Hi, I'd like us to do a spraying drone for growers and spraying contractors whose fields are too wet, steep or tall for a tractor. It's a battery-electric aircraft that folds for transport, with a 50 litre spray unit that comes off by hand. We'll sell it under our own name and have it built under contract, 8,000 a year. Our dealers repair machines in the yard, so a damaged arm or its electronics has to come off with ordinary hand tools and no soldering.

It carries 50 kg of liquid and should weigh 46 kg with batteries and an empty tank. Ready to fly, it must stay within 3.2 m each way so it can start from a farm track. Folded, it goes in a pickup bed: 1.3 by 1.2 m and 0.9 m tall, lifted in by two people. I want thrust of at least 1.5 times the loaded weight for gusts, and five minutes of hover with a full tank. The system is 48 V to suit our dealers' chargers. Fresh batteries go in without tools, and a battery that cuts out mustn't bring the machine down.

It has to put out 20 litres a minute, with the dose metered and the drop size set from the remote in flight. It flies a field by itself, so it needs to know its position and heading, hold its height over the crop and see obstacles ahead. Make it IP54, and remember that everything wet will meet pesticides. Processes and suppliers are up to you.

The designer's answer:

**What the numbers ask for**

Take-off mass is 46 + 50 = 96 kg, or 942 N. The worst structural case is full thrust on one arm. The worst electrical case is a loaded hover on one battery.

**Lift and folding**

1. **Four rotors.** Within 3.2 m, six rotors could each be about 1.03 m across, 5.0 m² in all. Four could be 1.57 m, 7.7 m². More area means less hover power, so I take four and settle on 1,397 mm (6.1 m²). The price is that a failed motor can't be flown around. So the flight computer stops every rotor if one fails. It must also keep the machine fenced off from people, at a distance still to be worked out from its height, its speed and how far a thrown blade flies.

2. **Motor size.** Each rotor lifts 235 N in hover. The ideal power is 235 N × 8.0 m/s = 1.9 kW, or about 2.7 kW at 70% rotor efficiency. At 1,750 rpm that is 14.7 N m, against 20 rated. Peak thrust of 440 N needs about 27.5 N m, against 30 peak. A direct-drive outrunner can do this without a gearbox, but the 9% in hand at the peak rests on that assumed 70%: it must be measured, and a larger motor fitted if it falls short. Its shaft runs in two 6002 bearings: the lower takes the thrust, and the upper slides on a wave washer.

3. **Leaning motors.** Each motor leans 4° about its arm. In hover the side force is 235 × sin 4° = 16 N at 1.03 m, or 17 N m of yaw, which adds to the rotor's own reaction. The lean also brings left and right tips to about 58 mm apart.

4. **Arms fold sideways.** Folding down loses: the outer arm is 608 mm from hinge to bumper, and its axis is only 545 mm above the ground. The front arms swing back 140°, then the rear arms swing forward 118° outside them. The blades fold too.

5. **The fold joint.** At 440 N the hinge sees 440 × 0.526 = 231 N m. The fork's ears, 67 mm apart between centres, take 3.4 kN each. On a 10 mm pin and 12.8 mm of ear that is 27 MPa. The pin also bends: 3.4 kN × 12.6 mm, from ear to bush centre, is 43 N m or about 440 MPa, and annealed 304 yields near 205. It must become hardened stainless steel, or thicker. A cam lever passes dead centre and is held by a spring catch. Two set screws take up wear.

6. **Arm tubes.** These are 45 × 2 mm in 6061-T6. At the mouth of the arm root, 440 × 0.738 = 325 N m gives 117 MPa; hover gives 62 MPa. Fatigue at the screw and cable holes is still to be worked out. Four M6 screws hold each root, with about 3.6 kN of pull on each of the lower two at full thrust.

7. **Blades.** Each is glass-filled nylon, moulded as a skin over a core because the section is too thick for one shot. I estimate 6.5 kN of pull at peak thrust, still to be tested. On the 10 mm bolt and 12 mm eye that is 54 MPa. Bending puts about 230 MPa in the bolt, so it needs the hinge pin's stronger steel too.

**Frame and power**

8. **Two cast beams and two extruded rails** surround the batteries. Each beam joins two arms and houses bus bars and a power board. Spring pins take the shear at the joints.

9. **Two bought 48.1 V, 20 Ah packs** drop into sockets under one turn button. At 85% drive efficiency each arm draws 66 A. If one pack cuts out, the other supplies 264 A to the rotors at the target mass, but 303 A at the 55.3 kg that I now expect, and 23 A more to discs and pumps. A 300 A pack would be 26 A short, so packs and sockets are rated for 400 A. The 25 mm² links carry 152 + 23 = 175 A to the other beam.

10. **Controllers sit on the arms**, under the rotor wash. Heavy leads end in ring lugs screwed down through the board, so a dealer changes a board with hex keys alone.

**Liquid**

11. **Spinning discs.** With nozzles, drop size follows pressure and so flow. With a disc it follows speed, up to 16,000 rpm. Flinging 11 l/min off a 52 mm disc takes 0.183 kg/s × 1,676 rad/s × (0.026 m)² = 0.21 N m, against 0.22 rated. The discs hang under the rear rotors on stalks that stow.

12. **Peristaltic pumps.** Pesticide stays inside the hose, away from rollers and motor, and counted turns give the dose. A 12 mm bore on a 32.5 mm radius holds 23 ml a turn, 13.9 l/min at 600 rpm. I count on 11 after the rollers take their share. The motor gives 2.4 N m rated and 5 peak.

13. **Tank.** It wraps round the batteries and falls to a sump. Rotational moulding in HDPE keeps lobes and necks at the trunk's 2.6 mm wall; blow moulding would stretch them thin. Four pins lock its leg frame under the rails.

**Finding its way**

A scanning radar with its own servo and a camera look ahead, a radar altimeter looks down, and two satellite antennas give position and heading.

**How the pieces are made**

- Beams, hinges, motor mounts, bells and cases: die-cast A380 with draft; bearing seats and the seats of bonded tubes are machined.
- Rails, arms and legs: sawn aluminium sections.
- Beam lids, clamp plates, links and bus bars: blanked sheet or strip.
- Stalks, handles, tees and pump housings: injection-moulded glass-filled nylon; nose cover, radome and spray box are ASA.
- Lead seals and feet: moulded EPDM.
- Bought: batteries, stators, magnet rings, bearings, disc and pump motors, sensors, antennas, valves and fasteners.

**Cables and hoses**

Power leads and a CAN pair run inside the arm tubes, in waves that the fold draws straight. In the rear arms the delivery hose runs beside them. Rubber seals close the arm roots and controller inlets, because the fold itself is open to weather.

**Order of assembly**

1. Join divider, rails and equipped beams; add the nose.
2. Build the arms with their motors; fit stalks and antenna fins.
3. Pull the harnesses, screw down the controller boards and close the lids.
4. Fit the flight computer, cover and handles.
5. Build the leg frame round the tank, add pumps, and pin it on.
6. Fit propellers, batteries and turn button.

For service, four pins, one plug and two valved couplings free the spray unit. Tubes are bonded, so a bent arm is replaced whole, with its root: free its leads, and its hose or aerial cable, and undo the four root screws.

**Check against the brief**

- **46 kg without liquid: missed.** The pieces and harness add up to about 55.3 kg, an estimate to be weighed, in which I allow 7.0 kg for each 400 A pack. The figures below allow for it. Shedding 9.3 kg takes at least carbon-fibre tubes and thinner castings, not yet costed: do you want that, or 55 kg?
- **50 kg, 50 litres:** to be tested by filling the first tank.
- **3.2 m spread:** met, 2.85 × 2.89 m over the blades.
- **Folded size:** met, about 1.16 × 1.02 m and under 0.8 m tall, against 1.3 × 1.2 × 0.9 m.
- **Two-person lift:** one handle on each side, about 28 kg each, but they sit close to the frame and must be reached over the folded arms: missed, as at that reach it's too much. The two 7.0 kg packs must come out first, leaving 21 kg each, and the handles must move to the outer side of the rear arms, within the 1.3 m, with the folded arms tied together. How they are fixed there, beside the controllers, is still to be worked out, and then tested.
- **Thrust 1.5 times weight:** 4 × 440 / 942 = 1.87, or 1.70 at the heavier mass; to be tested.
- **Five minutes' hover:** 80% of 1,924 Wh at 12.7 kW is 7.3 minutes, or about 6.3 at the heavier mass; to be tested.
- **48 V:** met, at 13 × 3.7 = 48.1 V. A full charge takes 13 × 4.2 = 54.6 V: do your dealers' chargers give that, and fit these packs?
- **Loss of one battery:** to be tested with a full tank. At the heavier mass the other pack gives 303 + 23 = 326 A. If its cells sag from 3.7 to 3.3 V, that becomes 366 A, against a rating of 400 A. The links then carry 175 × 3.7 / 3.3 = 196 A and warm by under 25 K a minute, which their silicone stands for the 3.3 minutes that a full pack lasts. The flight computer lands the machine at once: even the last fifth of a pack, 4 Ah, gives it 39 seconds.
- **Tool-free batteries:** met, by one turn button. **Spray unit off by hand:** its pins, plug and couplings need no tools, but the legs go with it. The frame must be lifted off onto a stand, still to be designed.
- **Repair without soldering:** met. **With ordinary hand tools:** met. The heavy leads get their lugs, and the CAN cable its plug, after threading, so with a bare arm a dealer would have to cut these off and crimp on new ones. Spare arms therefore come complete from root to motor, with their stalk or antenna fin, their hose or aerial cable, and every lead crimped, so that only screws, plugs and couplings are undone.
- **20 l/min:** 22 expected; to be tested. The disc motors have only 5% torque in hand at full flow and speed, before seal and air drag; if these take more, stronger motors must go in.
- **Metered dose and drop size:** to be tested.
- **Flying a field by itself:** sensors provided; to be tested.
- **IP54 and pesticide resistance:** to be tested. Lids without gaskets rely on sealant.
- **8,000 a year:** the processes suit it; not costed.

The lighter parts, the fence, the new handles, the stand and the stronger pins and bolts aren't in the model below yet; only the lighter parts may wait beyond release.

design.py (build123d, millimetres) builds the pieces and their assembly, and ends with product, the parts list, where each made piece names the folder of its shop programs. Its other words: bodies: what moves as one, the first standing still; joins: how the copies of a body hold; joints: a tree, each at 0 in the pose drawn; stops: copies that meet at the end of a range; followers: pushed along until they touch; order: each copy with the way it comes from, and how far; show: about six seconds of the product at work; limbs: a latch, tab or flap that bends as part of its piece; carries: the load of its use; yearly: how many are made in a year; spec: the ratings, loads, sizes and flows of such a product; drives: what moves each axis; tools: tool points with their payload; balances: it walks, flies, swims or balances; harnesses: wires and cables with their ends, holds and runs, cut to length. Part 1 of 5:

FILE: design.py
"""Agricultural spraying drone: a folding quadcopter on a detachable 50 litre spray module. The nose points to -y."""

import math
from collections import namedtuple
from functools import cache

from build123d import *


SIDES = (1, -1)
DRAFT, CORE_DRAFT, BORE_DRAFT = 1.0, 1.5, 0.6
PITCH = {3: 0.5, 4: 0.7, 5: 0.8, 6: 1.0, 8: 1.25, 12: 1.0, 20: 1.0}
CLEAR = {3: 3.4, 4: 4.5, 5: 5.5, 6: 6.6, 8: 8.4}

# Arms, in their own frame: x outward from the frame corner, y toward the side to which the arm folds
DECK = 545  # height of the arm axes
CORNER_X, CORNER_Y = 110, 220
ARM_ANGLE, ARM_LENGTH, MOTOR_ROLL = 39.5, 810, 4
QUARTERS = [(1, -1), (-1, -1), (1, 1), (-1, 1)]  # front left, front right, rear left, rear right
HANDS = [-sx * sy for sx, sy in QUARTERS]  # 1: the arm folds and its rotor turns anticlockwise
ROTOR_ANGLES = [-5, 155, 41, 22]
TUBE_D, TUBE_WALL, TUBE_SEAT = 45, 2, 45.3  # the seat leaves room for the drawn tube's tolerance and a glue line
ROOT_FACE, ROOT_FLANGE, ROOT_END, ROOT_BORE = 22, 8, 72, 36
ROOT_SCREWS = [(a * 25, b * 24) for a in SIDES for b in SIDES]
WIRE_HOLES = {"plus": 7, "minus": 7, "bus": 2.9, "aerial": 1.3, "atomizer": 4}  # in the seals, a little under each lead
ROOT_WIRES = {"plus": (0, 4.5), "minus": (0, -4.5), "bus": (0, -12), "aerial": (0, 12)}
ROOT_SEAL_FLOOR, ROOT_SEAL_LIP = (0.5, 4.5), (19.2, 7.5)  # the lip is squeezed by a fifth in the root's bore
SLEEVE_START, SLEEVE_FLOOR, SLEEVE_MOUTH, SLEEVE_END, SLEEVE_R = 226, 262, 265, 345, 31.5
HINGE_X, HINGE_Y, HINGE_PIN, FOLD = 284, 32, 10, 140
EAR_IN, EAR_BACK, EAR_OUT, EAR_FROM, EAR_ROOT, JAW_EDGE, JAW_PLAY = 27.2, 35.5, 40, 20, 267, 12, 0.2
TONGUE_START, TONGUE_FLOOR, TONGUE_END, TONGUE_R = 302, 305, 362, 26
BUSH_D, BUSH_LENGTH, TONGUE_EYE_D = 12, 12, 24
TUBE_PINS = [(58, 30.5), (240, 30.5), (354, 30.5)]  # along the arm, and height of the screw's seat
ARM_TUBE_END = 848

# Cam latch, seen along the arm
LATCH_X, LEVER_WIDTH, LEVER_SLOT, LATCH_PIN = 325, 35, 3.5, 4
LINK_FOOT, LINK_LENGTH, LINK_ANGLE, LINK_T = (26, 31), 31, 160, 3
CAM_R, CAM_THROW, CAM_PAST, CAM_LUG_X, SEAT_SCREW = 7, 2.5, 20, 10.5, 10
CATCH_ANGLE, CATCH_SEAT, CATCH_WIDTH, CATCH_T, CATCH_REACH, CATCH_SCREW_X = 245, 31, 18, 0.6, 30, 4.5
CATCH_PIN, CATCH_PIN_LENGTH, CATCH_BITE, CATCH_ROOT = 3, 10, 1.4, 5
SLOT_SAW, SLOT_CENTRE = 63, (19.5, 47)

# Motor controller
ESC_X, ESC_LENGTH, ESC_WIDTH, ESC_TOP, ESC_WALL, ESC_LID = 646, 164, 72, 52, 2, 2.4
ESC_FINS, ESC_FIN_START, ESC_FIN_PITCH, ESC_FIN_COUNT = 10, -50, 5.5, 18
ESC_GASKET, ESC_GAP, ESC_STOP, PAD_GAP = 2, 1.3, 5.4, 0.75  # gasket and thermal pads are squeezed to these gaps
ESC_SCREWS = [(a * 78, b * 32) for a in SIDES for b in SIDES]
STRAP_X, STRAP_Y, STRAP_HALF, STRAP_WIDTH, STRAP_T = (54, -78), 32, 37.6, 12, 3
STRAP_SCREWS = [(x, b * STRAP_Y) for x in STRAP_X for b in SIDES]
ESC_BOARD, ESC_BOARD_Z, ESC_PAD = (148, 66), 47, (13, 62, 1)
FEED_X, PHASE_X, BRIDGE_SCREW_Z, ESC_LAMP_X = -37, 31, 37, -65
TERMINAL_Y = [10.7 * k for k in range(-2, 3)]
FEED_Y, PHASE_Y, PAD_X = TERMINAL_Y[3::-2], TERMINAL_Y[::2], (PHASE_X - 16, PHASE_X + 13.5)
TERMINALS = [*((FEED_X, y) for y in FEED_Y), *((PHASE_X, y) for y in PHASE_Y)]
TERMINAL_REFS = ["J1", "J7", "J2", "J3", "J4"]
TERMINAL_HOLE, TERMINAL_D, TERMINAL_FLANGE, TERMINAL_SHANK, NUT_M5 = 7.1, 10, 2, 1.8, 4.7
ESC_PLUGS = {"J5": (-56, 27), "J6": (-56, -26)}
ESC_BOARD_SCREWS = [(a * 67.5, b * 29.5) for a in SIDES for b in SIDES]
ESC_INLET, ESC_INLET_D, INLET_FLOOR, INLET_RIM, ESC_OUTLET_Y, ESC_OUTLET_Z, ESC_OUTLET_D = -66, 25, (16, 21), 25, (-17, 0, 17), 40, 12
INLET_WIRES = {"plus": (1, 4.3), "minus": (1, -4.3), "bus": (-6, -3), "atomizer": (-6, 2.5)}
TUBE_ENTRY, TUBE_EXIT, TUBE_PORT = 105, 738, 20  # holes for hose and cables

# Motor mount, about the rotor axis; motor and hub, from the underside of the motor
MOUNT_HALF, MOUNT_TOP, CAP_PAD = 38, 74, 31
MOUNT_FACE = 0.15  # half the clamp's slit: the screws draw it shut, and the flanges then bear on each other
MOUNT_SCREWS = [(x, b * 32.5) for x in (-22, 0, 22) for b in SIDES]
MOTOR_SCREWS = [(a * 17.5, b * 15) for a in SIDES for b in SIDES]
PAD_SCREWS = [(a * 30, 0) for a in SIDES]
MOUNT_PIN, MOUNT_PIN_X = 8, 10  # sets the motor's roll; the tube has a hole for either hand
MOTOR_D, MOTOR_TOP, STATOR_D, STATOR_BORE, STATOR_Z, STACK = 140, 52, 131, 42, 16, 27
SHAFT_D, BEARING_D, BEARING_W, BEARING_Z = 15, 32, 9, (0, 32)  # sealed 6002 bearings
BEARING_SEAT, SLIDING_SEAT, WAVE_WASHER = BEARING_D - 0.02, BEARING_D + 0.02, 1.2  # 32 N7 takes the thrust; the upper ring slides in 32 G7 on a wave washer
SPIGOT_D, LEAD_X, RING_BORE, RING_TOP = 36, -50, 136, 48
HUB_Z, PLATE_T, ROOT_T, WASHER_T, BLADE_X, BLADE_PIN, EYE_R = 68, 6, 12, 1, 50, 10, 20
HUB_SCREWS = [(a * 11, b * 13) for a in SIDES for b in SIDES]
HUB_GAP = ROOT_T + 2 * WASHER_T
HUB_TOP = HUB_Z + 2 * PLATE_T + HUB_GAP
PROP_D, CONING = 1397, 2.5
BLADE = [  # from the pivot: chord, leading edge, twist, thickness, camber
    (12, 30, 15, 0, 11, 0), (20, 33, 16, 0, 11, 0), (30, 38, 17, 0, 11.4, 0), (48, 48, 19, 8, 11.4, 0.5), (75, 68, 26, 17, 11.4, 2),
    (110, 89, 33, 19, 11.2, 3.5), (155, 96, 35, 17.5, 10.6, 4), (220, 93, 34, 15, 9.8, 4), (300, 85, 31, 12.5, 8.6, 3.5), (390, 74, 27, 10.5, 7.2, 3),
    (480, 63, 23, 9, 5.8, 2.5), (555, 53, 19, 8, 4.4, 2), (605, 45, 14, 7.5, 3.3, 1.5), (632, 37, 8, 7, 2.5, 1), (PROP_D / 2 - BLADE_X, 24, -3, 7, 2, 0.5)]
# A section about 11% thick, with its mass at a third of the chord, keeps the blade from fluttering
AEROFOIL = [(0, 0, 0), (0.02, 1.85, 0.4), (0.3, 1.15, 1.7), (0.5, 0.1, 1), (1, 0, 0)]  # along the chord, of the thickness, of the camber
# Toward the eye the section fills out to a shank that lies evenly about the line of the blade's pull
SHANK, SHANK_END = [(0, 0, 0), (0.02, 1.4, 0), (0.5, 0.8, 2), (0.98, 1.4, 0), (1, 0, 0)], 100

# Stalk and atomizer, down from the pivot
STALK_DROP, STALK_TILT, STALK_OUT, KNUCKLE_D, KNUCKLE_W = 62, 7, 25, 44, 16
STOP_PIN, STOP_ORBIT, STOP_TOOTH = 5, 25, 4.4
STALK_END, STALK_SCREW_Z, STALK_HOLE_Z = -216, -207, -70
POT_TOP, POT_FLOOR, POT_BOTTOM, DISC_Z, DISC_D = -198, -257, -260, -284, 52
SPINNER_LENGTH, SPINNER_SCREWS = 70, [(a * 9.5, 0) for a in SIDES]
THRUST_T, DISC_SPRING_T = 1, 1.1  # under the thumb nut
PIPE_D, PIPE_Y, PIPE_TOP, PIPE_RUN, PIPE_R, PIPE_BEND, PIPE_TAIL = 8, -32, -221, 30, 20, 45, 13
REDUCER_D, REDUCER_GRIP = 16, 16

# Centre frame, from the middle of the deck; the rear half, which is repeated at the front
FRAME_HALF, BEAM_IN, BEAM_OUT, LID_T, RAIL_W, RAIL_FLANGE = 32, 180, 285, 3, 24, 9
RAIL_IN, RAIL_OUT, RAIL_LINE = CORNER_X - RAIL_W / 2, CORNER_X + RAIL_W / 2, FRAME_HALF - RAIL_FLANGE / 2
RAIL_SCREWS, FLOOR_SCREWS, HANDLE_SCREWS = (150, 168), (194, 219), (-126, -42, 42, 126)
FRAME_PIN, FRAME_PIN_Y = 6, (sum(RAIL_SCREWS) / 2, sum(FLOOR_SCREWS) / 2)  # these pins take the pull of each joint in shear
BEAM_WALL, BEAM_END_WALL, BEAM_BUTTRESS, BEAM_FILLET = 2.2, 5.5, 8, 25  # end wall and buttress lead an arm root's push into the rail
BEAM_LIP, BEAM_RELIEF = 9, 2.5  # below its lip the buttress is relieved, so that it casts sound
DRAIN_Y, DUCKBILL_HOLE = 214, 6
LID_SCREWS = [(a * x, y) for a in SIDES for x, y in ((86, 186), (68, 279), (133, 194))]
BEAM_PORT_D, BEAM_PORT_Z = 20, 14
BUS_Y, BUS_Z, BUS_T, LUG_T, SOCKET_SCREW_X, SOCKET_SCREW_Z = (199, 229), -8, 5, 1, 48, -20
BUS_SCREWS = [(a * 30, b * 6.5) for a in SIDES for b in SIDES]
POWER_BOARD, POWER_Y, POWER_Z = (120, 44), 258, -24
POWER_SCREWS = [(a * 55, b * 10 + 5) for a in SIDES for b in SIDES]
POWER_PLUGS = {"J1": (-34, 2), "J2": (-9, -12), "J3": (-44, -15), "J4": (44, -15), "J5": (29, -14), "J6": (11, -14), "J7": (44, 6)}
BATTERY, BATTERY_Y, BATTERY_TOP, GUIDE = (190, 140, 320), 78, 55, (44, 74)
PLUNGER_X, PLUNGER_D, PLUNGER_LENGTH, PLUNGER_BALL, PLUNGER_STROKE = 8.9, 6, 7, 5, 1.5
HANDLE, HANDLE_PLATE = [(-152, 39, 2), (-106, 142, 18), (146, 142, 18), (192, 39, 2)], 5
POST_D, POST_HEIGHT = 27, 106
BOARD_T, BOARD_CORNER, BOARD_HOLE = 1.6, 2, 3.2

# Nose
NOSE_HALF, NOSE_WALL, NOSE_FRONT, NOSE_BOTTOM, NOSE_TOP = 58, 4.5, -356, -50, FRAME_HALF + LID_T
NOSE_SCREWS = [(a * 52, y) for a in SIDES for y in (-291, -350)]
NOSE_EARS = [(a * 68, z) for a in SIDES for z in (6, -20)]
HEAD_SCREWS, HEAD_PORT = [(y, z) for y in (-308, -338) for z in (8, -20)], (-323, -6)
RADAR_Y, RADAR_Z, RADAR_D, RADAR_END = -407, -29, 94, 110
HEAD_FRONT, HEAD_SIDE, LENS_X, LENS_Z = -458, -104, -83, (-10, -48)
HEAD = [(HEAD_FRONT, -77, 10), (-358, -77, 10), (-345, -32, 8), (-297, -32, 6), (-297, 20, 6), (HEAD_FRONT, 20, 10)]
HEAD_LID_SCREWS = [(-440, 15), (-440, -72), (-375, -72), (-364, 15), (-302, -6)]
SCANNER_SCREWS = [(RADAR_Y + a * 14, RADAR_Z + b * 14) for a in SIDES for b in SIDES]
FLIGHT_BOARD, FLIGHT_Y, FLIGHT_Z, TRAY_PORT_Y = (112, 56), -265, 43, -338
FLIGHT_SCREWS = [(a * 51, b * 23) for a in SIDES for b in SIDES]
FLIGHT_PLUGS = {"J1": (31, 0), "J2": (22, 0), "J3": (31, 16), "J4": (31, -16), "J5": (22, -14),
                "J6": (14, 23), "J7": (14, -11), "J8": (-16, 23), "J9": (-29, 23), "J10": (-16, -23), "J11": (-19, -16), "J13": (22, 14)}
COVER_SCREWS = [(-366, 58), (-201, 80)]  # y, and height of the seat
TUB_RIM, HOOD_WALL, HOOD_KNEE = 50, 2, -292
INERTIAL, INERTIAL_AT = (40, 30, 16), (-320, -25)
INERTIAL_SCREWS = [(INERTIAL_AT[0] + a * 15, INERTIAL_AT[1]) for a in SIDES]
COVER = [  # y: half width at the rim, height of the shoulder, half width and height of the crown
    (-392, 35, 52, 26, 59), (-350, 39, 63, 28, 73), (-300, 41, 74, 30, 86), (-276, 42, 76, 30, 90),
    (-250, 68, 66, 32, 92), (-225, 62, 68, 32, 92), (-176, 40, 74, 28, 88)]
COVER_SIDE = [(-386, 21), (-360, 21), (-356, 39), (-335, 39), (-290, 58), (-250, 52), (-181, 52), (-182, 100), (-376, 100)]
COVER_WALL = 2.4

# Spray module, from the floor
CROSS_Y, CROSS_W, CROSS_HALF, CROSS_Z, CROSS_WALL, BAR, BAR_WALL = 225, 70, 130, 440, 2, 22, 3
BAR_Z, BAR_HALF, LOCK_Y = CROSS_Z + 1.5 * BAR, CROSS_Y + CROSS_W / 2, 213
CLEVIS_FROM, CLEVIS_TO, CLEVIS_SLOPE = 141, 228, 45
LEG_TOP, FOOT, LEG_D, LEG_WALL, LEG_SEAT = (108, 226, CROSS_Z), (256, 336, 17), 28, 2, 28.3
LEG_SPAN = math.dist(LEG_TOP, FOOT)
LEG_START, LEG_END, SOCKET_END, LEG_BOLT = 20, LEG_SPAN - 6, 64, 46
FOOT_SOCKET, FOOT_BOLT, FOOT_R = 98, 88, 16
SOCKET_SCREWS, SLEEVE_D = [(CORNER_X, CROSS_Y - 27), (CORNER_X, CROSS_Y + 27), (80, CROSS_Y)], 10
BRACE_D, BRACE_WALL, BRACE_START, TEE_END, TEE_SCREW, TEE_HALF = 18, 1.5, 19, 50, 30, 17
SIDE_TEE = 265
REAR_TEE = SIDE_TEE - 2 * TEE_HALF - 1
TANK_WALL, TANK_DRAFT, TANK_HALF, LOBE_TOP, SHOULDER_TOP, BAY_HALF = 2.6, 1.2, 419, 387, 446, 102
HUMP_FRONT, HUMP_BACK, HUMP_TOP, SUMP_Z = -298, -158, 403, 50
NECK_X, NECK_R, NECK_TOP, MOUTH_R, CAP_R, LUG_Z = 300, 94, 424, 76, 104, 410
DIMPLE_X, DIMPLE_Z, DIMPLE_R, DIMPLE_DEPTH = 40, (225, 325), 22, 4
HANGER_X, HANGER_Y, HANGER_HALF, HANGER_T, STUD_Y, INSERT_D = 139, 70, 35, 4, 25, 9
STUD_PLATE, STUD_PLATE_T, STUD_GASKET, STUD_GASKET_GAP = (22, 72), 1.5, 1, 0.8  # inside the tank
SENSOR_Y, SUMP_DRAIN_Y, TANK_PORT = -228, -200, 20
OUTLET_X, OUTLET_Z, HUMP_VALVE_X, SHOULDER_VALVE_Y = 20, 86, -55, 18
PANEL_T, PUMP_X, PUMP_Z, BOX_Z = 4, 58, 338, 415
TRACK_R, PUMP_DEPTH, PUMP_FLOOR, PUMP_END, HOSE_D, HOSE_BORE = 41, 38, 4, 52, 17, 12
ROLLER_D, ROLLER_ORBIT, ROLLER_PIN, CARRIER_T = 24, 24.9, 6, 3  # the hose's two walls are squeezed by a sixth
ROLLER_SEAT, ROLLER_BEARING_W, ROLLER_BORE = 13, 5, 11  # sealed 686 bearings
HOSE_R, HOSE_Z, HOSE_END = TRACK_R - HOSE_D / 2, (PUMP_FLOOR + PUMP_DEPTH) / 2, 60
PUMP_SCREWS = [(a * x, y) for a in SIDES for x, y in ((33.5, 33.5), (47.5, -36))]
GEAR_SCREWS = [(a * 14, b * 14) for a in SIDES for b in SIDES]
SPRAY_BOARD, BOX, BOX_SCREW_X, PANEL_PORT_X, PANEL_SCREW_X = (88, 38), (138, 48, 42), 76, 55, 60
SENSOR_PORT, SENSOR_PORT_D = (-PANEL_PORT_X, 17), 6
PUMP_CABLE_D, SENSOR_CABLE_D, CABLE_GRIP = 4.7, 3.2, 0.2  # each cable enters the spray box by a grommet of its own, which seals on its jacket
SPRAY_SCREWS = [(a * 39.5, b * 14.5) for a in SIDES for b in SIDES]
SPRAY_PLUGS = {"J1": (-16, -12), "J2": (-30, 3), "J3": (30, 3), "J4": (-19, 13)}

CUT, KEEP = Mode.SUBTRACT, Mode.INTERSECT
Bore = namedtuple("Bore", "at along d depth kind", defaults=["drill"])  # kind: drill, ream, tap (through) or blind (tapped)
UP, DOWN = (0, 0, 1), (0, 0, -1)


# ---------------------------------------------------------------- sketches and features

def tan(degrees):
    return math.tan(math.radians(degrees))


def polar(radius, degrees, about=(0, 0)):
    return about[0] + radius * math.cos(math.radians(degrees)), about[1] + radius * math.sin(math.radians(degrees))


def rect(width, height, radius=0, x=0, y=0):
    return [(x + a * width / 2, y + b * height / 2, radius) for a, b in ((-1, -1), (1, -1), (1, 1), (-1, 1))]


def mirrored(half):
    """The corners of an outline that is symmetric about its second axis."""
    return [*half, *((-u, *rest) for u, *rest in reversed(half) if u)]


def outline(corners, inset=0):
    """A face inside the corners (u, v) or (u, v, radius), with its rim moved in by inset."""
    spots = [Vector(*c[:2]) for c in corners]
    inset *= math.copysign(1, sum(a.cross(b).Z for a, b in zip(spots, spots[1:] + spots[:1])))
    bends = []
    for k, corner in enumerate(corners):
        come, go = (spots[k] - spots[k - 1]).normalized(), (spots[(k + 1) % len(spots)] - spots[k]).normalized()
        turn = math.atan2(come.cross(go).Z, come.dot(go))
        left = Vector(0, 0, 1).cross(come + go).normalized()
        tip = spots[k] + left * (inset / math.cos(turn / 2))
        radius = max(corner[2] - math.copysign(1, turn) * inset, 0.3) if any(corner[2:]) else 0
        reach = radius * abs(math.tan(turn / 2))
        bends.append((tip - come * reach, tip + left * math.copysign(radius / math.cos(turn / 2) - radius, turn), tip + go * reach))
    edges = []
    for bend, after in zip(bends, bends[1:] + bends[:1]):
        if (bend[2] - bend[0]).length > 1e-6:
            edges.append(Edge.make_three_point_arc(*bend))
        if (after[0] - bend[2]).length > 1e-6:
            edges.append(Edge.make_line(bend[2], after[0]))
    return Face(Wire(edges))


def pad(corners, start, end, draft=0, at=Plane.XY, inset=0, mode=Mode.ADD):
    """Extrudes an outline from start to end along the plane's normal; with draft it narrows on the way."""
    first = at.offset(start) * outline(corners, inset)
    if draft:
        return loft([first, at.offset(end) * outline(corners, inset + abs(end - start) * tan(draft))], ruled=True, mode=mode)
    return extrude(first, end - start, at.z_dir, mode=mode)


def twin_pad(corners, height, draft=DRAFT, mode=Mode.ADD):
    """A pad that is drafted both ways from the parting plane."""
    return loft([Plane.XY.offset(k * height) * outline(corners, abs(k) * height * tan(draft)) for k in (-1, 0, 1)], ruled=True, mode=mode)


def turned(profile, at=Plane.XY, mode=Mode.ADD, arc=360):
    """Revolves corners (radius, height) about the plane's normal."""
    return revolve(Plane(at.origin, at.x_dir, -at.y_dir) * outline(profile), Axis(at.origin, at.z_dir), arc, mode=mode)


def post(d, start, end, draft=0, spots=((0, 0),), at=Plane.XY, mode=Mode.ADD):
    """Round bosses or holes, d across at start."""
    side = [(0, start), (d / 2, start), (d / 2 - abs(end - start) * tan(draft), end), (0, end)]
    one = Solid.revolve(Plane.XZ * outline(side), 360, Axis.Z)
    add([at.location * Pos(*spot) * one for spot in spots], mode=mode)


def ring(bore, d, start, end, at=Plane.XY, mode=Mode.ADD):
    turned([(bore / 2, start), (d / 2, start), (d / 2, end), (bore / 2, end)], at, mode)


def drill_size(hole):
    """Diameter and full-size depth of the drill that starts a hole."""
    if hole.kind in ("tap", "blind"):
        return round(hole.d - PITCH[hole.d], 2), hole.depth + (3 * PITCH[hole.d] if hole.kind == "blind" else 0)
    return hole.d, hole.depth


def drill(holes):
    tools = []
    for hole in holes:
        d, depth = drill_size(hole)
        thread = [(hole.d / 2, hole.depth), (d / 2, hole.depth), (d / 2, depth)] if hole.kind == "blind" else [(hole.d / 2, depth)]
        side = [(0, -0.5), (hole.d / 2, -0.5), *thread, (0, depth + 0.3 * d)]
        tools.append(Plane(hole.at, z_dir=hole.along) * Solid.revolve(Plane.XZ * outline(side), 360, Axis.Z))
    add(tools, mode=CUT)


def finished(blank, holes):
    """A casting, moulding or length of stock with its holes."""
    with BuildPart() as piece:
        add(blank)
        drill(holes)
    return piece.part


def other_hand(shape, about=Plane.XZ):
    with BuildPart() as piece:
        add(shape)
        mirror(about=about, mode=Mode.REPLACE)
    return piece.part


def creases(shape):
    """The edges at which two faces meet at a clear angle."""
    beside = {}
    for face in shape.faces():
        for edge in face.edges():
            beside.setdefault(edge, []).append(face)
    return [e for e, f in beside.items() if len(f) == 2 and e.length > 0.001 and f[0].normal_at(e @ 0.5).get_angle(f[1].normal_at(e @ 0.5)) > 8]


def hexagon(flats):
    return [polar(flats / math.sqrt(3), 60 * k) for k in range(6)]


def on_arm(along, across):
    """A place beside the rear left arm, in the frame's plan."""
    return polar(across, ARM_ANGLE + 90, polar(along, ARM_ANGLE, (CORNER_X, CORNER_Y)))


def leg_plane(sx, sy, down=0, toward=None):
    """A plane across a leg, so far down from its top: z runs up the leg, x toward the brace."""
    top, foot = (Vector(sx * x, sy * y, z) for x, y, z in (LEG_TOP, FOOT))
    up, toward = (top - foot).normalized(), Vector(toward or (0, -sy, 0))
    return Plane(top - up * down, toward - up * toward.dot(up), up)


SIDE_BRACE, REAR_BRACE = (leg_plane(1, 1, down).origin for down in (SIDE_TEE, REAR_TEE))
REAR_RAKE, SIDE_RAKE = (math.degrees(math.asin((FOOT[k] - LEG_TOP[k]) / LEG_SPAN)) for k in (0, 1))
PANEL_Y = REAR_BRACE.Y - BRACE_D / 2  # rear face of the pump panel
LINK_HEAD = polar(LINK_LENGTH, LINK_ANGLE, LINK_FOOT)
CAM = polar(CAM_THROW, LINK_ANGLE - 180 + CAM_PAST, LINK_HEAD)
CAM_SEAT = Plane((0, *polar(-CAM_R, LINK_ANGLE, CAM)), (1, 0, 0), (0, *polar(1, LINK_ANGLE)))  # the tips of the seat screws, square to the link
CATCH_PLANE = Plane((0, *polar(CATCH_SEAT, CATCH_ANGLE)), (1, 0, 0), (0, *polar(1, CATCH_ANGLE)))  # a flat on the sleeve; y runs toward the lever's tail
STALK_STOP = polar(STOP_ORBIT, 90 + STALK_TILT + STALK_OUT + math.degrees(math.asin((STOP_PIN + STOP_TOOTH) / 2 / STOP_ORBIT)))
ROLLERS = [polar(ROLLER_ORBIT, 30 + 120 * k) for k in range(3)]


# ---------------------------------------------------------------- centre frame

def beam_plan(wall=0, end_wall=0, buttress=0, radius=0):
    along = ROOT_FACE - end_wall
    across = (BEAM_OUT - wall - on_arm(along, 0)[1]) / math.cos(math.radians(ARM_ANGLE))
    return mirrored([(128 - 1.3 * buttress, BEAM_IN + wall, 0), (*on_arm(along, buttress - 38), 0), (*on_arm(along, across), radius)])


def root_plane(side):
    """An end face of the cross beam: z runs out along the arm, y up."""
    (x, y), (u, v) = on_arm(ROOT_FACE, 0), polar(1, ARM_ANGLE)
    return Plane((side * x, y, 0), (-v, side * u, 0), (side * u, v, 0))


BEAM_HOLES = [
    *(Bore((x, y, FRAME_HALF), DOWN, 5, 11, "blind") for x, y in LID_SCREWS),
    *(Bore((a * CORNER_X, y, -FRAME_HALF), UP, 5, 10, "tap") for a in SIDES for y in FLOOR_SCREWS),
    *(Bore((x, POWER_Y + y, -FRAME_HALF), UP, 3, 9, "tap") for x, y in POWER_SCREWS),
    *(Bore(tuple(root_plane(a).from_local_coords(spot)), tuple(-root_plane(a).z_dir), 6, 14, "tap") for a in SIDES for spot in ROOT_SCREWS),
    *(Bore((x, BEAM_OUT, z), (0, -1, 0), 5, 13, "tap") for x, z in NOSE_EARS),
    *(Bore((a * CORNER_X, FRAME_PIN_Y[1], -FRAME_HALF), UP, FRAME_PIN, 11, "ream") for a in SIDES),
    *(Bore((a * SOCKET_SCREW_X, BEAM_IN, SOCKET_SCREW_Z), (0, 1, 0), 5, 12, "tap") for a in SIDES)]


BEAM_FLOOR = 2.5 - FRAME_HALF


def beam_room():
    with BuildPart() as room:
        pad(beam_plan(BEAM_WALL, BEAM_END_WALL, BEAM_BUTTRESS, BEAM_FILLET), FRAME_HALF, BEAM_FLOOR, 1.2)
        for side in SIDES:  # the wall is thicker where a rail butts on it
            pad(rect(46, 10, 0, side * (CORNER_X - 1), BEAM_IN), FRAME_HALF, BEAM_FLOOR, -1.2, mode=CUT)
    return room.part


def cast_cross_beam():
    """An open box that joins two arms and houses the bus bars and a power board."""
    floor = BEAM_FLOOR
    with BuildPart() as beam:
        pad(beam_plan(buttress=BEAM_RELIEF), -FRAME_HALF, FRAME_HALF)
        pad(beam_plan(), FRAME_HALF - BEAM_LIP, FRAME_HALF)
        add(beam_room(), mode=CUT)
        screw = ROOT_SCREWS[0][0]
        side_ribs = [(x, y, 0) for x, y in LID_SCREWS[:2]]
        end_ribs = [(*LID_SCREWS[2], 47), *((*on_arm(ROOT_FACE - 5, across), ARM_ANGLE + 90) for across in (screw, -screw, -screw - 5))]  # the last fills the corner
        for depth, ribs in ((11, side_ribs), (9, end_ribs)):
            with BuildPart(mode=Mode.PRIVATE) as rib:
                pad(rect(9.4, depth, 2.5), floor - 1, FRAME_HALF, 0.55)
            add([Pos(a * x, y) * Rot(0, 0, a * turn) * rib.part for a in SIDES for x, y, turn in ribs])
        for side in SIDES:  # the socket's bosses end well below the cable lugs
            pad(rect(9.4, 11, 2.5, side * SOCKET_SCREW_X, BEAM_IN + 6), floor - 1, SOCKET_SCREW_Z + 5, DRAFT)
            pad(rect(12, 37, 5, side * CORNER_X, FRAME_PIN_Y[1]), floor - 1, 9 - FRAME_HALF, 3)
        post(DUCKBILL_HOLE, -FRAME_HALF, floor, -3, [(0, DRAIN_Y)], mode=CUT)
        post(7.5, floor - 1, POWER_Z, 3, [(x, POWER_Y + y) for x, y in POWER_SCREWS])
        for window in (rect(37, 13 + BUS_T, 2, 0, BUS_Z - 6 + BUS_T / 2), *(rect(16, 30, 6, a * CORNER_X) for a in SIDES)):
            pad(window, -BEAM_IN - 7, -BEAM_IN + 1, -3, Plane.XZ, mode=CUT)
        post(BEAM_PORT_D, 4.5 - BEAM_OUT, -BEAM_OUT - 1, -2, [(0, BEAM_PORT_Z)], Plane.XZ, CUT)
        for side in SIDES:
            x, y = on_arm(ROOT_FACE - 2, -3)
            pad(rect(27, ROOT_BORE, 11, y), side * (x + 18), side * (x - 16), DRAFT, Plane.YZ, mode=CUT)
    return beam.part


def make_cross_beam():
    return finished(cast_cross_beam(), BEAM_HOLES)


LID = mirrored([(RAIL_IN, BEAM_IN, 3), (RAIL_IN, CLEVIS_FROM, 3), (RAIL_OUT, CLEVIS_FROM, 3), (RAIL_OUT, BEAM_IN, 2), *((x, y, 3) for x, y, _ in beam_plan()[:3])])
LID_HOLES = {CLEAR[5]: [*LID_SCREWS, *((a * CORNER_X, y) for a in SIDES for y in RAIL_SCREWS)], 10.2: [(a * CORNER_X, CORNER_Y) for a in SIDES]}


def flat_piece(corners, thickness, holes):
    """A blank of sheet with its holes, given as {diameter: places}."""
    with BuildPart() as blank:
        pad(corners, 0, thickness)
        for d, spots in holes.items():
            post(d, 0, thickness, 0, spots, mode=CUT)
    return blank.part


def make_beam_lid():
    """Closes the beam, and ties it to the tops of the rails."""
    return flat_piece(LID, LID_T, LID_HOLES)


RAIL = [rect(RAIL_W, 2 * FRAME_HALF, 1), rect(RAIL_W - 4, 2 * (FRAME_HALF - RAIL_FLANGE), 4)]
RAIL_HOLES = [  # +x is outboard
    *(Bore((0, a * y, b * FRAME_HALF), (0, 0, -b), 5, RAIL_FLANGE + 1, "tap") for a in SIDES for b in SIDES for y in RAIL_SCREWS),
    *(Bore((0, a * FRAME_PIN_Y[0], -FRAME_HALF), UP, FRAME_PIN, RAIL_FLANGE + 2, "ream") for a in SIDES),
    *(Bore((RAIL_W / 2, y, RAIL_LINE), (-1, 0, 0), 4, 11, "blind") for y in HANDLE_SCREWS),
    *(Bore((-RAIL_W / 2, a * BATTERY_Y, b * RAIL_LINE), (1, 0, 0), 4, 11, "blind") for a in SIDES for b in SIDES),
    *(Bore((RAIL_W / 2, 0, b * RAIL_LINE), (-1, 0, 0), CLEAR[4], RAIL_W + 1) for b in SIDES)]


def profile_piece(section, start, end, at, holes):
    """A length of an extrusion; the section is its outline, then its voids."""
    with BuildPart() as piece:
        pad(section[0], start, end, at=at)
        for void in section[1:]:
            pad(void, start, end, at=at, mode=CUT)
        drill(holes)
    return piece.part


def make_side_rail():
    return profile_piece(RAIL, -BEAM_IN, BEAM_IN, Plane.XZ, RAIL_HOLES)


DIVIDER = [mirrored([(6, -FRAME_HALF, 1), (6, RAIL_FLANGE - FRAME_HALF, 1), (1.5, -19, 2), (1.5, 19, 2), (6, FRAME_HALF - RAIL_FLANGE, 1), (6, FRAME_HALF, 1)])]
DIVIDER_HOLES = [Bore((0, 0, FRAME_HALF), DOWN, 5, 8.5, "blind"), *(Bore((a * RAIL_IN, 0, b * RAIL_LINE), (-a, 0, 0), 4, 13, "blind") for a in SIDES for b in SIDES),
                 *(Bore((a * PLUNGER_X, 0, FRAME_HALF), DOWN, PLUNGER_D, PLUNGER_LENGTH + 0.8, "ream") for a in SIDES)]


def make_divider():
    # the cross member between the two batteries
    return profile_piece(DIVIDER, -RAIL_IN, RAIL_IN, Plane.YZ, DIVIDER_HOLES)


def make_battery_latch():
    # a turn button that lies over a ledge of each battery, between two ball detents
    with BuildPart() as latch:
        pad(rect(14.5, 54, 6), 1, 0, 45)
        pad(rect(14.5, 54, 6), 1, 4, DRAFT)
        for side in SIDES:
            pad(rect(3, 16, 1.4, 0, side * 17), 4, 18, DRAFT)
        post(6.2, 0, 4, -DRAFT, mode=CUT)
    return latch.part


def make_battery_guide():
    # runs in the battery's groove, which hangs on its top
    width, height = GUIDE
    plan = mirrored([(width / 2, -height / 2, 5), (width / 2, height / 2 - 16, 8), (width / 2 - 6, height / 2, 5)])
    with BuildPart() as guide:
        pad(plan, 0, 8, DRAFT)
        pad(plan, 3, 8, -DRAFT, inset=3, mode=CUT)
        post(CLEAR[4], 0, 3, 0, [(0, b * RAIL_LINE) for b in SIDES], mode=CUT)
    return guide.part


CLEVIS_DEPTH = DECK - FRAME_HALF - CROSS_Z - BAR - 1
CLEVIS = [mirrored([(15, 0, 1), (15, -CLEVIS_DEPTH, 0.5), (12.5, -CLEVIS_DEPTH, 0.5), (BAR / 2 + 0.3, 3 - CLEVIS_DEPTH, 1), (BAR / 2 + 0.3, -5, 2)])]
CLEVIS_HOLES = [*(Bore((0, y, 0), DOWN, CLEAR[5], 6) for y in RAIL_SCREWS + FLOOR_SCREWS), Bore((15, LOCK_Y, BAR_Z - DECK + FRAME_HALF), (-1, 0, 0), 8.2, 31),
                *(Bore((0, y, 0), DOWN, FRAME_PIN, 7, "ream") for y in FRAME_PIN_Y)]


def make_clevis():
    """Ties beam and rail from below, and takes the side bar of the spray module."""
    with BuildPart() as clevis:
        add(profile_piece(CLEVIS, -CLEVIS_TO, -CLEVIS_FROM, Plane.XZ, CLEVIS_HOLES))
        split(bisect_by=Plane((0, CLEVIS_FROM, 0), z_dir=(0, 1, tan(CLEVIS_SLOPE))))
    return clevis.part


@cache
def make_handle_left():
    """A ribbed channel, open inboard; x = 0 lies on the rail's outer face."""
    (y0, low, _), (y1, high, _), (y2, _, _), (y3, _, _) = HANDLE
    arch = [*HANDLE, (y3 - 28, low, 2), (y2 - 15, high - 22, 8), (y1 + 15, high - 22, 8), (y0 + 28, low, 2)]
    with BuildPart() as handle:
        pad(arch, 0, -17, DRAFT, Plane.YZ)
        pad(arch, 0, 6, 35, Plane.YZ)
        pad(rect(330, 31, 5, 13, 35.5), 0, HANDLE_PLATE, DRAFT, Plane.YZ)
        pad(arch, 1.5, -18, -DRAFT, Plane.YZ, 3.8, CUT)
        for y in range(y1 + 30, y2 - 20, 32):
            pad(rect(2.2, 18, 0, y, high - 11), 2, -15, BORE_DRAFT, Plane.YZ)
        post(CLEAR[4], 0, HANDLE_PLATE, -DRAFT, [(y, RAIL_LINE) for y in HANDLE_SCREWS], Plane.YZ, CUT)
        post(8, 0, HANDLE_PLATE, -DRAFT, [(0, RAIL_LINE)], Plane.YZ, CUT)
    return handle.part


def make_handle_right():
    return other_hand(make_handle_left(), Plane.YZ)


BUS_BAR = rect(74, 25, 3)
BUS_HOLES = [Bore((x, y, BUS_T), DOWN, 5, BUS_T + 1, "tap") for x, y in BUS_SCREWS]


def make_bus_bar():
    return finished(flat_piece(BUS_BAR, BUS_T, {CLEAR[6]: [(0, 0)]}), BUS_HOLES)


def bare_board(size, screws, wire_holes=()):
    return flat_piece(rect(*size, BOARD_CORNER), BOARD_T, {BOARD_HOLE: screws, **dict(wire_holes)})


def make_power_board():
    return bare_board(POWER_BOARD, POWER_SCREWS)


def make_flight_board():
    return bare_board(FLIGHT_BOARD, FLIGHT_SCREWS)


def make_controller_board():
    return bare_board(ESC_BOARD, ESC_BOARD_SCREWS, {TERMINAL_HOLE: TERMINALS})


def make_spray_board():
    return bare_board(SPRAY_BOARD, SPRAY_SCREWS)


# ---------------------------------------------------------------- nose

NOSE = [
    mirrored([(NOSE_HALF, NOSE_FRONT, 4), (NOSE_HALF, -BEAM_OUT - 4, 2), (76, -BEAM_OUT - 4, 1), (76, -BEAM_OUT, 1)]),
    mirrored([(47.5, NOSE_FRONT + 2.2, 1), (47.5, NOSE_FRONT + 10.5, 4), (NOSE_HALF - NOSE_WALL, NOSE_FRONT + 10.5, 1),
              (NOSE_HALF - NOSE_WALL, -BEAM_OUT - 10.5, 1), (47.5, -BEAM_OUT - 10.5, 4), (47.5, -BEAM_OUT - 2.2, 1)])]
NOSE_HOLES = [
    *(Bore((x, y, z), way, 4, 11, "blind") for x, y in NOSE_SCREWS for z, way in ((NOSE_TOP, DOWN), (NOSE_BOTTOM, UP))),
    *(Bore((x, -BEAM_OUT, z), (0, -1, 0), CLEAR[5], 5) for x, z in NOSE_EARS),
    *(Bore((-NOSE_HALF, y, z), (1, 0, 0), 4, NOSE_WALL + 1, "tap") for y, z in HEAD_SCREWS),
    *(Bore((NOSE_HALF, y, z), (-1, 0, 0), CLEAR[3], NOSE_WALL + 1) for y, z in INERTIAL_SCREWS),
    Bore((-NOSE_HALF, *HEAD_PORT), (1, 0, 0), 20, NOSE_WALL + 1), Bore((0, -BEAM_OUT, BEAM_PORT_Z), (0, -1, 0), 25, 4)]


def make_nose_bracket():
    """An upright hollow section: the computer closes its top, the height radar its bottom."""
    return profile_piece(NOSE, NOSE_BOTTOM, NOSE_TOP, Plane.XY, NOSE_HOLES)


FLIGHT_POSTS = [(y, FLIGHT_Y + x) for x, y in FLIGHT_SCREWS]
TRAY_HOLES = [*(Bore((x, y, NOSE_TOP), UP, 3, 9, "tap") for x, y in FLIGHT_POSTS), *(Bore((0, y, z - HOOD_WALL), DOWN, 4, 9, "blind") for y, z in COVER_SCREWS)]
TUB_WIDTH, TUB_LENGTH, TUB_Y = 66, COVER_SCREWS[1][0] - COVER_SCREWS[0][0] + 18, (COVER_SCREWS[0][0] + COVER_SCREWS[1][0]) / 2
TUB, TUB_MOUTH = rect(TUB_WIDTH, TUB_LENGTH, 7, 0, TUB_Y), rect(TUB_WIDTH - 7, TUB_LENGTH - 7, 3.5, 0, TUB_Y)


def cast_computer_case():
    """A tub with a level rim; the lid stops on its two posts, which sets the gasket's squeeze."""
    with BuildPart() as case:
        pad(TUB, NOSE_TOP, TUB_RIM, DRAFT)
        pad(rect(2 * NOSE_HALF, -BEAM_OUT - NOSE_FRONT, 4, 0, (NOSE_FRONT - BEAM_OUT) / 2), NOSE_TOP, NOSE_TOP + 3, DRAFT)
        pad(TUB, NOSE_TOP + 2.5, TUB_RIM, -CORE_DRAFT, inset=3.4, mode=CUT)
        for (y, z), side in zip(COVER_SCREWS, SIDES):
            post(9.4, NOSE_TOP + 1, z - HOOD_WALL, 1.2, [(0, y)])
            pad(rect(6, 6, 0, 0, y - side * 4), NOSE_TOP + 1, TUB_RIM - 1, CORE_DRAFT)
        post(8, NOSE_TOP + 1, FLIGHT_Z, 3, FLIGHT_POSTS)
        pad(rect(44, 24, 8, 0, TRAY_PORT_Y), NOSE_TOP, NOSE_TOP + 3, -5, mode=CUT)
        post(CLEAR[4], NOSE_TOP, NOSE_TOP + 3, -3, NOSE_SCREWS, mode=CUT)
    return case.part


def make_computer_case():
    return finished(cast_computer_case(), TRAY_HOLES)


def make_computer_gasket():
    with BuildPart() as gasket:
        pad(TUB, 0, ESC_GASKET)
        pad(TUB_MOUTH, 0, ESC_GASKET, mode=CUT)
    return gasket.part


def hood_body(inset):
    (front, low), (back, high) = COVER_SCREWS
    with BuildPart() as body:
        pad(TUB, TUB_RIM + ESC_GAP, high + 1, DRAFT, inset=0.6 + inset)
        pad([(front - 20, 0), (front - 20, low), (front + 9, low, 8), (HOOD_KNEE, high, 12), (back + 20, high), (back + 20, 0)], -40, 40, at=Plane.YZ, inset=inset, mode=KEEP)
    return body.part


def make_computer_lid():
    # shuts the computer's case under the cover, whose screws hold it, and lets the status light through
    with BuildPart() as lid:
        add(hood_body(0))
        add(hood_body(HOOD_WALL), mode=CUT)
        for y, z in COVER_SCREWS:
            post(CLEAR[4], z - HOOD_WALL, z, -DRAFT, [(0, y)], mode=CUT)
    return lid.part


def cover_body(inset):
    """The cover's skin, or with inset the room under it, before its rim is cut."""
    flare = {3: 0.5, 4: 0.5}  # the wall is set back where the wings flare out
    (front, low), *_, (back, rim), back_top, front_top = COVER_SIDE
    with BuildPart() as body:
        loft([Plane.XZ.offset(-y - inset * flare.get(k, 0)) * outline(mirrored([(rim_x + 2, 5), (rim_x, shoulder, 6), (crown_x, crown, 12)]), inset)
              for k, (y, rim_x, shoulder, crown_x, crown) in enumerate(COVER)], ruled=True)
        pad([(front - 2, 0), (front, low), front_top, back_top, (back, rim), (back + 2, 0)], -90, 90, at=Plane.YZ, inset=inset, mode=KEEP)
    return body.part


def make_cover():
    with BuildPart() as cover:
        add(cover_body(0))
        add(cover_body(COVER_WALL), mode=CUT)
        for y, z in COVER_SCREWS:
            crown = next(a[4] + (b[4] - a[4]) * (y - a[0]) / (b[0] - a[0]) for a, b in zip(COVER, COVER[1:]) if y < b[0])
            with BuildPart(mode=Mode.PRIVATE) as well:
                post(12, z, crown + 5, -DRAFT, [(0, y)])
                add(cover_body(COVER_WALL / 2), mode=KEEP)
            add(well.part)
            post(8.2, z + 2.4, crown + 6, -DRAFT, [(0, y)], mode=CUT)
            post(CLEAR[4], z, z + 2.4, 0, [(0, y)], mode=CUT)
        pad([(-400, 0), (-400, COVER_SIDE[0][1]), *COVER_SIDE[1:6], (-170, COVER_SIDE[6][1]), (-170, 0)], -90, 90, at=Plane.YZ, mode=CUT)
        pad(rect(48, 15, 3, 0, 41), 374, 392, -2, Plane.XZ, mode=CUT)
    return cover.part


def make_status_window():
    """The dark pane in the cover's nose, in the plane of that face."""
    with BuildPart() as window:
        pad(rect(54, 20, 4), 0, 1.5, 2)
        pad(rect(47.8, 14, 3), 0, -1.2, 3)
    return window.part


HEAD_HOLES = [
    *(Bore((HEAD_SIDE, y, z), (1, 0, 0), 3, 8, "blind") for y, z in HEAD_LID_SCREWS),
    *(Bore((LENS_X, HEAD_FRONT, z), (0, 1, 0), 20, 5, "tap") for z in LENS_Z),
    *(Bore((7 - NOSE_HALF, RADAR_Y, RADAR_Z + b * (RADAR_D / 2 - 2)), (0, 0, -b), 3, 6, "tap") for b in SIDES)]


def cast_radar_head():
    """Carries the scanner and its dome on one side, the lamp and camera in front."""
    floor, drum = -NOSE_HALF - 3, Plane((-NOSE_HALF, RADAR_Y, RADAR_Z), (0, 1, 0), (1, 0, 0))
    with BuildPart() as head:
        pad(HEAD, HEAD_SIDE, -NOSE_HALF, 0.8, Plane.YZ)
        pad(rect(2, 74, 0, HEAD_FRONT + 1, RADAR_Z), HEAD_SIDE, -NOSE_HALF - 4, at=Plane.YZ)
        pad(HEAD, HEAD_SIDE, floor, CORE_DRAFT, Plane.YZ, 2.6, CUT)
        for y, z in HEAD_LID_SCREWS:
            pad(rect(8.4, 8.4, 2, y, z), floor + 1, HEAD_SIDE, DRAFT, Plane.YZ)
        turned([(40.5, -1), (RADAR_D / 2 - 2.3, -1), (RADAR_D / 2 - 2.6, 12), (41.2, 12)], drum)
        post(CLEAR[4], -NOSE_HALF, floor, -3, HEAD_SCREWS + SCANNER_SCREWS, Plane.YZ, CUT)
        post(20, -NOSE_HALF, floor, -5, [HEAD_PORT, (RADAR_Y, RADAR_Z)], Plane.YZ, CUT)
    return head.part


def make_radar_head():
    return finished(cast_radar_head(), HEAD_HOLES)


def make_head_lid():
    with BuildPart() as lid:
        pad(HEAD, 0, -2, DRAFT, Plane.YZ)
        for z in range(-61, 5, 8):
            pad(rect(72, 2.2, 1, RADAR_Y, z), -2, -8, 3, Plane.YZ)
        post(CLEAR[3], 0, -2, -3, HEAD_LID_SCREWS, Plane.YZ, CUT)
    return lid.part


RADOME_HOLES = [Bore((0, b * RADAR_D / 2, 7), (0, -b, 0), CLEAR[3], 3) for b in SIDES]


def mould_radome():
    length, r = RADAR_END + NOSE_HALF, RADAR_D / 2
    tip = r - length * tan(BORE_DRAFT)
    with BuildPart() as dome:
        turned([(r, 0), (tip, length, 5), (38, length), (36, length - 1.5), (0, length - 1.5),
                (0, length - 3.7), (36.7, length - 3.7), (38.7, length - 2.2), (tip - 2.2, length - 2.2, 2.8), (r - 2.2, 0)])
    return dome.part


def make_radome():
    return finished(mould_radome(), RADOME_HOLES)


# ---------------------------------------------------------------- arms and folds

ALONG_ARM = Plane((0, 0, 0), (0, -1, 0), (1, 0, 0))


def tube_pin_holes(station, d, kind="drill"):
    """Two opposite screws pin each bonded tube end; they leave the bore free for the cables."""
    x, seat = TUBE_PINS[station]
    top = seat if kind == "tap" else TUBE_D / 2
    return [Bore((x, 0, b * top), (0, 0, -b), d, top - 19, kind) for b in SIDES]


def cored_seat(mouth, floor, d=TUBE_SEAT, at=ALONG_ARM):
    """A tube's seat as cast, with draft and stock."""
    post(d - 0.5, mouth, floor + math.copysign(0.3, mouth - floor), CORE_DRAFT, at=at, mode=CUT)


ROOT_HOLES = tube_pin_holes(0, 5, "tap")


def cast_arm_root():
    face = ROOT_FACE + ROOT_FLANGE
    x, seat = TUBE_PINS[0]
    with BuildPart() as root:
        pad(rect(66, 2 * FRAME_HALF, 8), ROOT_FACE, face - 1, DRAFT, Plane.YZ)
        turned([(0, face - 2), (29, face - 2), (29 - 0.1, face - 1), (27, face + 2), (26, ROOT_END), (0, ROOT_END)], ALONG_ARM)
        pad(rect(13, 2 * (seat + (x - 5 - face + 1) * tan(0.8)), 2), face - 1, ROOT_END, 0.8, Plane.YZ)
        cored_seat(ROOT_END, face)
        post(ROOT_BORE, ROOT_FACE, face + 1, -4, at=ALONG_ARM, mode=CUT)
        for side in SIDES:
            pad(rect(9, 4, 1.5, 0, side * 26), ROOT_FACE, face - 1, 4, Plane.YZ, mode=CUT)
        post(CLEAR[6], ROOT_FACE, face - 1, -3, ROOT_SCREWS, Plane.YZ, CUT)
    return root.part


def bored(blank, mouth, floor, holes, d=TUBE_SEAT, at=ALONG_ARM):
    """A casting with its tube seat bored, a lead-in at the mouth, and its holes."""
    lead = math.copysign(0.6, floor - mouth)
    with BuildPart() as piece:
        add(blank)
        turned([(0, mouth), (d / 2 + 0.6, mouth), (d / 2, mouth + lead), (d / 2, floor), (0, floor)], at, CUT)
        drill(holes)
    return piece.part


def make_arm_root():
    return bored(cast_arm_root(), ROOT_END, ROOT_FACE + ROOT_FLANGE, ROOT_HOLES)


def wire_holes(places, start, end):
    for wire, spot in places.items():
        post(WIRE_HOLES[wire], start, end, 0, [spot], mode=CUT)


def make_root_seal():
    # a cup with a hole for each lead: it shuts the beam off from the arm, whose fold is open to the weather
    r, (low, high), (lip, rim) = ROOT_BORE / 2, ROOT_SEAL_FLOOR, ROOT_SEAL_LIP
    with BuildPart() as seal:
        turned([(0, low), (r - 0.2, low), (r + 0.2, high), (lip - 0.05, rim - 1.2), (lip, rim), (r - 2.1, rim), (r - 2.7, high), (0, high)])
        wire_holes(ROOT_WIRES, low, high)
    return seal.part


def tube_piece(d, wall, start, end, at, holes):
    with BuildPart() as tube:
        with BuildSketch(at.offset(start)):
            Circle(d / 2)
            Circle(d / 2 - wall, mode=CUT)
        extrude(amount=end - start)
        drill(holes)
    return tube.part


FRONT_ROOT_HOLES = tube_pin_holes(0, 5.2) + tube_pin_holes(1, 5.2)
REAR_ROOT_HOLES = [*FRONT_ROOT_HOLES, Bore((TUBE_ENTRY, -TUBE_D / 2, 0), (0, 1, 0), TUBE_PORT, 7)]
ARM_TUBE_HOLES = [*tube_pin_holes(2, 5.2), Bore((ESC_X + ESC_INLET, 0, TUBE_D / 2), DOWN, ESC_INLET_D, 10), Bore((TUBE_EXIT, 0, -TUBE_D / 2), UP, TUBE_PORT, 7),
                  *(Bore((ARM_LENGTH + hand * MOUNT_PIN_X, *polar(-TUBE_D / 2, 90 + hand * MOTOR_ROLL)), (0, *polar(1, 90 + hand * MOTOR_ROLL)), MOUNT_PIN + 0.1, 4) for hand in SIDES)]

def make_front_root_tube():
    return tube_piece(TUBE_D, TUBE_WALL, ROOT_FACE + ROOT_FLANGE, SLEEVE_FLOOR, ALONG_ARM, FRONT_ROOT_HOLES)


def make_rear_root_tube():
    """The hose enters at the side, where the rotor's thrust bends it least."""
    return tube_piece(TUBE_D, TUBE_WALL, ROOT_FACE + ROOT_FLANGE, SLEEVE_FLOOR, ALONG_ARM, REAR_ROOT_HOLES)


def make_arm_tube():
    return tube_piece(TUBE_D, TUBE_WALL, TONGUE_FLOOR, ARM_TUBE_END, ALONG_ARM, ARM_TUBE_HOLES)


LATCH_HOLES = [Bore(tuple(at.from_local_coords((LATCH_X + a * x, 0, z))), tuple(-at.z_dir), d, depth, "tap")
               for at, x, z, d, depth in ((CAM_SEAT, CAM_LUG_X, -1, 5, 12), (CATCH_PLANE, CATCH_SCREW_X, 0, 3, 6)) for a in SIDES]
SLEEVE_HOLES = [*tube_pin_holes(1, 5, "tap"), Bore((HINGE_X, HINGE_Y, EAR_OUT), DOWN, HINGE_PIN, 2 * EAR_OUT + 2, "ream"),
                *(hole._replace(at=(*hole.at[:2], b * hole.at[2]), along=(*hole.along[:2], b * hole.along[2])) for hole in LATCH_HOLES for b in SIDES)]
TROUGH_R = TONGUE_R + JAW_PLAY
TROUGH = [(-TONGUE_R, TROUGH_R * (1 - tan(DRAFT)), TROUGH_R - 0.1), (-TONGUE_R, -TROUGH_R * (1 - tan(DRAFT)), TROUGH_R - 0.1),
          (120, -TROUGH_R - 120 * tan(DRAFT)), (120, TROUGH_R + 120 * tan(DRAFT))]


def cast_hinge_sleeve():
    """The fork of the fold: its ears and the pin carry the arm's bending, and the back of its trough is the stop. It serves both hands."""
    ear = [(SLEEVE_FLOOR - 20, 3, 1), (HINGE_X + 26, 3, 2), (HINGE_X + 9, HINGE_Y + 12, 11), (HINGE_X - 11, HINGE_Y + 12, 11),
           (EAR_ROOT + 2, 31, 2), (SLEEVE_FLOOR, 28, 3)]
    x, seat = TUBE_PINS[1]
    with BuildPart() as ears:
        twin_pad(ear, EAR_BACK)
        for side in SIDES:
            split(bisect_by=Plane((EAR_ROOT + 3, 0, side * EAR_BACK), z_dir=(-tan(40), 0, side)), keep=Keep.BOTTOM)
            split(bisect_by=Plane((0, JAW_EDGE, side * EAR_BACK), z_dir=(0, -tan(20), side)), keep=Keep.BOTTOM)
        for side in SIDES:
            post(21.6, side * (EAR_BACK - 1), side * EAR_OUT, 5, [(HINGE_X, HINGE_Y)])
    with BuildPart() as lugs:
        for side in SIDES:
            twin_pad(rect(11, 13, 1.5, LATCH_X + side * CAM_LUG_X, JAW_EDGE - 1), CAM[1] + 2)
        for side in SIDES:
            split(bisect_by=Plane((0, CAM_SEAT.origin.Y, side * CAM_SEAT.origin.Z), z_dir=(0, *polar(1, side * LINK_ANGLE))).offset(-1), keep=Keep.BOTTOM)
    with BuildPart() as sleeve:
        turned([(0, SLEEVE_START), (25.5, SLEEVE_START), (28, SLEEVE_START + 7), (28, SLEEVE_FLOOR - 8), (SLEEVE_R, SLEEVE_FLOOR),
                (SLEEVE_R, SLEEVE_END, 1.5), (0, SLEEVE_END)], ALONG_ARM)
        twin_pad(rect(200, 100, 0, SLEEVE_END - 100), 40, 1.3, mode=KEEP)
        add(ears.part)
        twin_pad(rect(13, 13, 6, x), seat)
        pad(rect(60, 30, 0, HINGE_X + 53, JAW_EDGE + 15), -40, 40, mode=CUT)
        add(lugs.part)
        for side in SIDES:
            pad(rect(CATCH_WIDTH + 2, 20, 0, LATCH_X), CATCH_SEAT, SLEEVE_R + 0.5, -30, Plane((0, 0, 0), (1, 0, 0), (0, *polar(1, side * CATCH_ANGLE))), mode=CUT)
        loft([Plane.YZ.offset(x) * outline(TROUGH, inset) for x, inset in ((SLEEVE_MOUTH, 3), (SLEEVE_MOUTH + 3, 0), (SLEEVE_END + 1, 0))], ruled=True, mode=CUT)
        for side in SIDES:
            post(HINGE_PIN - 1.5, side * EAR_OUT, side * (EAR_IN + 2), 3, [(HINGE_X, HINGE_Y)], mode=CUT)
        cored_seat(SLEEVE_START, SLEEVE_FLOOR)
        post(41, SLEEVE_FLOOR - 1, SLEEVE_MOUTH, 5, at=ALONG_ARM, mode=CUT)
    return sleeve.part


def make_hinge_sleeve():
    with BuildPart() as sleeve:
        add(bored(cast_hinge_sleeve(), SLEEVE_START, SLEEVE_FLOOR, SLEEVE_HOLES))
        pad(rect(60, 2 * EAR_IN, 5, EAR_ROOT + 30), -EAR_FROM, -60, at=Plane.XZ, mode=CUT)
    return sleeve.part


TONGUE_HOLES = [*tube_pin_holes(2, 5, "tap"), Bore((HINGE_X, HINGE_Y, TONGUE_R), DOWN, BUSH_D, 2 * TONGUE_R + 2, "ream"),
                *(Bore((LATCH_X + 8, LINK_FOOT[0], b * LINK_FOOT[1]), (-1, 0, 0), LATCH_PIN, 18, "ream") for b in SIDES)]


def cast_hinge_tongue():
    pin = (HINGE_X, HINGE_Y)
    web = [(HINGE_X - 2, HINGE_Y - 9.6, 1), (TONGUE_START, 19.5, 4), (TONGUE_START + 1, 6, 1), (LATCH_X - 5, 6, 2), (LATCH_X - 5, 22.5, 1), (TONGUE_START + 1, 26.8, 20),
           (HINGE_X + 2, HINGE_Y, 1)]
    heel = polar(HINGE_Y - SLEEVE_R, 270 - FOLD, pin)  # the gusset's edge meets the sleeve when the arm is folded
    gusset = [(*polar(TONGUE_EYE_D / 2 + 3, 180 - FOLD, heel), 1), (TONGUE_START + 1, 23), (LATCH_X - 8, 23), (*polar(25, 180 - FOLD, heel), 2)]
    x, seat = TUBE_PINS[2]
    with BuildPart() as tongue:
        turned([(0, TONGUE_START), (TONGUE_R, TONGUE_START, 1.5), (TONGUE_R, SLEEVE_END + 1.5), (29, SLEEVE_END + 2), (29, TONGUE_END - 3),
                (26, TONGUE_END), (0, TONGUE_END)], ALONG_ARM)
        twin_pad(rect(200, 100, 0, TONGUE_START + 100), 40, 1.3, KEEP)
        twin_pad(web, TONGUE_R - 0.5)
        twin_pad(gusset, 2.5, 3)
        twin_pad(rect(12, 12, 5.5, x), seat)
        for side in SIDES:
            post(TONGUE_EYE_D, 0, side * TONGUE_R, DRAFT, [pin])
            twin_pad(rect(6.4, 13, 2, LATCH_X + side * 4.5, LINK_FOOT[0]), LINK_FOOT[1] + 6)
        twin_pad(rect(6, 8, 0, LATCH_X, LINK_FOOT[0] - 2), LINK_FOOT[1] - 7)
        for side in SIDES:
            post(BUSH_D - 1, side * TONGUE_R, 0, 2, [pin], mode=CUT)
            pad(rect(10, 4.4, 2, TONGUE_START + 8, 17.1), side * TONGUE_R, side * 19.5, 4, mode=CUT)
        cored_seat(TONGUE_END, TONGUE_FLOOR)
        post(41, TONGUE_FLOOR + 1, TONGUE_START - 6, 5, at=ALONG_ARM, mode=CUT)
    return tongue.part


def make_hinge_tongue():
    return bored(cast_hinge_tongue(), TONGUE_END, TONGUE_FLOOR, TONGUE_HOLES)


LEVER = [[(CAM[0] + CAM_R, CAM[1] - CAM_R, CAM_R - 0.01), (CAM[0] + CAM_R, CAM[1] + CAM_R, CAM_R - 0.01), (-17, CAM[1] + CAM_R, 22), (-39, 24, 30), (-39, -4, 10), (-43.3, -13.1, 1.5),
          (-36.6, -16.2, 1.5), (-SLEEVE_R, -5, 6), (-SLEEVE_R, 15, 30), (-12, CAM[1] - CAM_R, 12)]]
LEVER_HOLES = [Bore((LEVER_WIDTH / 2, *LINK_HEAD), (-1, 0, 0), LATCH_PIN, LEVER_WIDTH + 2, "ream"),
               Bore(tuple(CATCH_PLANE.from_local_coords((0, CATCH_REACH, -0.8))), tuple(-CATCH_PLANE.z_dir), CATCH_PIN, CATCH_PIN_LENGTH - CATCH_BITE, "ream")]
